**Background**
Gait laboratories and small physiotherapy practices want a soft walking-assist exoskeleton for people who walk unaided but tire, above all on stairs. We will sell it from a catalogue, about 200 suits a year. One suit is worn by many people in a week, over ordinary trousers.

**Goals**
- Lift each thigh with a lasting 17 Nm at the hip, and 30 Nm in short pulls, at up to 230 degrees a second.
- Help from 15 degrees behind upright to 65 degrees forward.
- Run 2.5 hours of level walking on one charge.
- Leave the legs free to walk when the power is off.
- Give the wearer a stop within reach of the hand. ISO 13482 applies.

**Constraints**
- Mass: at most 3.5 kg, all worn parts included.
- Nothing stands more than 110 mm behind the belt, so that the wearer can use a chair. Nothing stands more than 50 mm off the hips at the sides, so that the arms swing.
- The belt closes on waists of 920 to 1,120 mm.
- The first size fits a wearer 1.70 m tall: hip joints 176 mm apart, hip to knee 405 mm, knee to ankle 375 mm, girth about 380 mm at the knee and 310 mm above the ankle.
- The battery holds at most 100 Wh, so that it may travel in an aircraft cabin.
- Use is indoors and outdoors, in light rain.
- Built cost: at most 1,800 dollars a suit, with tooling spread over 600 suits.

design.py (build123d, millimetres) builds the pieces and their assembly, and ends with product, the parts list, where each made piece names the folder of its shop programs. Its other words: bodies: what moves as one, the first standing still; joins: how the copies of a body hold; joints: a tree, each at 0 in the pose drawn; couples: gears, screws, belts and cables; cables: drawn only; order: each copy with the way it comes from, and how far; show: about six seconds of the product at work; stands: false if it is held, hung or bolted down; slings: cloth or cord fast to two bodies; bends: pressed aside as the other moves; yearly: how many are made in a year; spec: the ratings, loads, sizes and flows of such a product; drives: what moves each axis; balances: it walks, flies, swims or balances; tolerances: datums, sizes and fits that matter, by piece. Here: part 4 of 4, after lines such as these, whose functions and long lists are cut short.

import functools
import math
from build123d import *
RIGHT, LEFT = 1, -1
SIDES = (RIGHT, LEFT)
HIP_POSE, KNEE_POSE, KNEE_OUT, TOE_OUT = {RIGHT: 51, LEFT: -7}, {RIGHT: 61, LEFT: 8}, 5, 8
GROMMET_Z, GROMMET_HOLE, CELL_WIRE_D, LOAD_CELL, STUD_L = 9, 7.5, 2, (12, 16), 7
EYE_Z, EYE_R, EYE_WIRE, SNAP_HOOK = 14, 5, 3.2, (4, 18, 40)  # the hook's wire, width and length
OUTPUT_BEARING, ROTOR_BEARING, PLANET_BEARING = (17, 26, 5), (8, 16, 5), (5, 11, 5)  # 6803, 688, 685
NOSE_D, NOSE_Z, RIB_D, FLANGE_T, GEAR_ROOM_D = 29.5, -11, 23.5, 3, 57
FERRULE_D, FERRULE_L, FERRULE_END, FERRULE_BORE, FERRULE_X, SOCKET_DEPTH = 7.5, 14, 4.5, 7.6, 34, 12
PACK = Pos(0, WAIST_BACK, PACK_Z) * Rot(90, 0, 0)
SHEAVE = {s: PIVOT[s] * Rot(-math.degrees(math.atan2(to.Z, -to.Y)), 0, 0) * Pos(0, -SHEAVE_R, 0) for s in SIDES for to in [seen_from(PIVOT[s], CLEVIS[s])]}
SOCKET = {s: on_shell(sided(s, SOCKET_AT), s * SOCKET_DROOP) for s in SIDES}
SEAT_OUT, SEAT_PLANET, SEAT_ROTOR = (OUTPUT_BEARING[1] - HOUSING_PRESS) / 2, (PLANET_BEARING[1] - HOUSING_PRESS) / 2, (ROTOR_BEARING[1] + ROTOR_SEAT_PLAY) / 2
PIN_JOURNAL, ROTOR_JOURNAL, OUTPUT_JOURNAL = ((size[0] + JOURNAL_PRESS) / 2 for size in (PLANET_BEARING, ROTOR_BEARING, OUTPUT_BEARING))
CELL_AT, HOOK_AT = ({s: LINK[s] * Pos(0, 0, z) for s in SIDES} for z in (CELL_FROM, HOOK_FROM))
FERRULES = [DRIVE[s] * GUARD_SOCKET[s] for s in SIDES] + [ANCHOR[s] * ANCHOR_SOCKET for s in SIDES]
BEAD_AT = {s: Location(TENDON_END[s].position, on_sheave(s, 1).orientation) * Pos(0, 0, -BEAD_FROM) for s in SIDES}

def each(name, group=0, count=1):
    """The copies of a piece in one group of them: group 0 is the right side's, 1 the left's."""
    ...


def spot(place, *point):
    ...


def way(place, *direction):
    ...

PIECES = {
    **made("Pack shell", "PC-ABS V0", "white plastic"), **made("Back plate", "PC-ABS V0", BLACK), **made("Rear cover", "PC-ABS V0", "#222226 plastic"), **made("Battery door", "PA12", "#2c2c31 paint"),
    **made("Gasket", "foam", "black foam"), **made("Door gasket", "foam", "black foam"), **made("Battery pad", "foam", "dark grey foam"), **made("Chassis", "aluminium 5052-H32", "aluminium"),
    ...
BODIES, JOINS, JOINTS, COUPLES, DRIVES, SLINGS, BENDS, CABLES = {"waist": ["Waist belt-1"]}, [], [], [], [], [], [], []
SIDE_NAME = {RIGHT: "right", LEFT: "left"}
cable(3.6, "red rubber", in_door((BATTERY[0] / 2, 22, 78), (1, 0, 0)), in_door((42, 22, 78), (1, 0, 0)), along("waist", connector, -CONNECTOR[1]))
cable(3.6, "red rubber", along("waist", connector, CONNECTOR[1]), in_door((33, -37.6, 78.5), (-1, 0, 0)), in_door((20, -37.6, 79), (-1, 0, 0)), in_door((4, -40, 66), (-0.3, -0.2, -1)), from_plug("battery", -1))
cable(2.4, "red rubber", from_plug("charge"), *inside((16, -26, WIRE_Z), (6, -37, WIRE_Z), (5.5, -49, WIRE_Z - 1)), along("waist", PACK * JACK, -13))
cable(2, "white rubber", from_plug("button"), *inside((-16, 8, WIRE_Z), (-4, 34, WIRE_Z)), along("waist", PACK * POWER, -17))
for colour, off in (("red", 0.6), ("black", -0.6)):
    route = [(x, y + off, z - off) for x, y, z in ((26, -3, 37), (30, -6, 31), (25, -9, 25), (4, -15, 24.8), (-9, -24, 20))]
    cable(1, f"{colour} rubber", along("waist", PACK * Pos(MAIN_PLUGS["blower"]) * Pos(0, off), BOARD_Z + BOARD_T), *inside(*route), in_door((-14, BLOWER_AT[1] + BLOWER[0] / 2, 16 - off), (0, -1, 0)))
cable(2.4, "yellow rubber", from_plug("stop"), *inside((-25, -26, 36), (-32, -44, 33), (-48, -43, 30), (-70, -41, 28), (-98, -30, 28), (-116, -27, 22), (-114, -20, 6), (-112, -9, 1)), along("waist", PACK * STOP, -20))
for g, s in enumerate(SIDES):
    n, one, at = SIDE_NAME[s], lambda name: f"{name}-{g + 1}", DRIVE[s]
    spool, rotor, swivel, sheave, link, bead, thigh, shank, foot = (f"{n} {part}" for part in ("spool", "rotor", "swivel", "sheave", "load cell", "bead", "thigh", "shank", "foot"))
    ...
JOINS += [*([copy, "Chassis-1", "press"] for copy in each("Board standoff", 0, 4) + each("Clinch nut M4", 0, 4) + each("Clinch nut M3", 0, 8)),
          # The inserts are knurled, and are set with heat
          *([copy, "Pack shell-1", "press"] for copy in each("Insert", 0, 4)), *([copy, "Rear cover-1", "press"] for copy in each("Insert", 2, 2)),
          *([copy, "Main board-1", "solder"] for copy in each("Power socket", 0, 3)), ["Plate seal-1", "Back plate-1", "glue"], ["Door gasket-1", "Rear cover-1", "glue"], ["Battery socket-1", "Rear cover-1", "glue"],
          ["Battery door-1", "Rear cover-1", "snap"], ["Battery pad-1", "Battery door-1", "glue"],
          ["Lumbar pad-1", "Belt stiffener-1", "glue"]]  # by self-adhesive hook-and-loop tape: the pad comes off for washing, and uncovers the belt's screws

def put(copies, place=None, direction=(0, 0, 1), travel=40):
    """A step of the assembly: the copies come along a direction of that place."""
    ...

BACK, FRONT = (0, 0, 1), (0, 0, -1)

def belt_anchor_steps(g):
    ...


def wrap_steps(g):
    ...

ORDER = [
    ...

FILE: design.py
    {"group": "belt", "steps": [
        put("Waist belt-1"), put(["Buckle socket-1", "Buckle prong-1"], Location(), (0, 1, 0), 30), *({"put": [strap], "along": half} for strap, half in zip(each("Buckle strap", 0, 2), ("Buckle socket-1", "Buckle prong-1"))),
        *({"put": [keeper], "along": strap} for keeper, strap in zip(each("Strap keeper", 0, 2), each("Buckle strap", 0, 2))), *belt_anchor_steps(0), *belt_anchor_steps(1),
        put("Belt stiffener-1", PACK, FRONT, 30), put("@pack", PACK, BACK, 70), put(each("Belt screw", 0, 4), PACK, FRONT, 40), put("Lumbar pad-1", PACK, FRONT, 30)]},
    *wrap_steps(0), *wrap_steps(1),
    put("@belt"), *(put(f"Stop bead-{g + 1}", BEAD_AT[s], BACK, 30) for g, s in enumerate(SIDES)), *(put(f"@wrap {g}", Location(), (s, 0, 0), 200) for g, s in enumerate(SIDES)),
    *(put([f"Plug collar-{g + 1}", f"Plug boot-{g + 1}"], PACK * SOCKET[s], BACK, 15) for g, s in enumerate(SIDES)),
    put(["Wearer waist-1", "Wearer seat-1", *each("Wearer shoe", 0, 2), *(f"Wearer {part} {n}-1" for part in ("thigh", "shank") for n in SIDE_NAME.values())], Location(), BACK, 1100)]


def stride(right, left, seconds):
    """Hip and knee angles of both legs, from standing straight."""
    return {"move": {f"{SIDE_NAME[s]} {joint}": angle - pose[s] for s, angles in zip(SIDES, (right, left)) for joint, angle, pose in zip(("hip", "knee"), angles, (HIP_POSE, KNEE_POSE))}, "seconds": seconds}


# The tight bearing seats are drawn at the middle of their ISO fits, k6, M7 and M6, so their bands lie evenly about the sizes
TOLERANCES = {piece: {"features": [{"at": [r, 0, z], "size": band}]} for piece, r, z, band in (
    ("Planet carrier", OUTPUT_JOURNAL, NOSE_Z + OUTPUT_BEARING[2] / 2, "js6"), ("Gear case", SEAT_OUT, NOSE_Z + OUTPUT_BEARING[2] / 2, "js7"), ("Planet gear", SEAT_PLANET, PLANET_BEARING[2] / 2, "js6"))}

product = {
    "name": "Soft walking-assist exoskeleton (hip exosuit)", "yearly": 200, "pieces": PIECES, "bodies": BODIES, "joins": JOINS, "joints": JOINTS, "couples": COUPLES, "drives": DRIVES,
    "slings": SLINGS, "bends": BENDS, "cables": CABLES, "order": ORDER, "tolerances": TOLERANCES,
    "stands": False, "balances": True,  # it is worn: it walks with its wearer, who keeps the balance
    "show": [stride((18, 18), (20, 48), 1), stride((2, 8), (56, 48), 0.9), stride((-12, 8), (46, 46), 0.8), stride((20, 48), (18, 18), 1), stride((56, 48), (2, 8), 0.9), stride(*((HIP_POSE[s], KNEE_POSE[s]) for s in SIDES), 0.8)],
    # Level walking, 0.9 strides a second: each pull rises to 120 N and falls again over 92 mm. That is 18 W at the motors' shafts, 5 W in their windings and 5 W for boards and blower.
    # On stairs the pull is twice as long and the pace slower: about 35 W, for 2 h. Some 11 W stay in the pack, which the blower holds 10 K over the air outside.
    "spec": {"grams": 2900, "volts": 21.6, "watts": 28, "run_hours": 2.5,
             # The most that the tendon pulls: the motor's own peak on the spool and the sheath's first end, and a stumble against the driver's cap on the sheave and at the thigh.
             # The first two balance each other in the drive, and never reach the shells; each is listed alone
             "loads": [{"on": copy, "newtons": newtons, "way": way(place, 0, 0, sense), "at": spot(place, 0, 0, z)} for copy, newtons, place, sense, z in (
                 ("Tendon spool-1", 490, FERRULES[0], 1, -FERRULE_X), ("Ferrule-1", 490, FERRULES[0], -1, FERRULE_END), ("Sheave-1", 420, SHEAVE[RIGHT] * Rot(90, 0, 0), 1, 0),
                 ("Tendon eye-1", 420, CELL_AT[RIGHT], 1, LOAD_CELL[1] + EYE_Z))]},
}
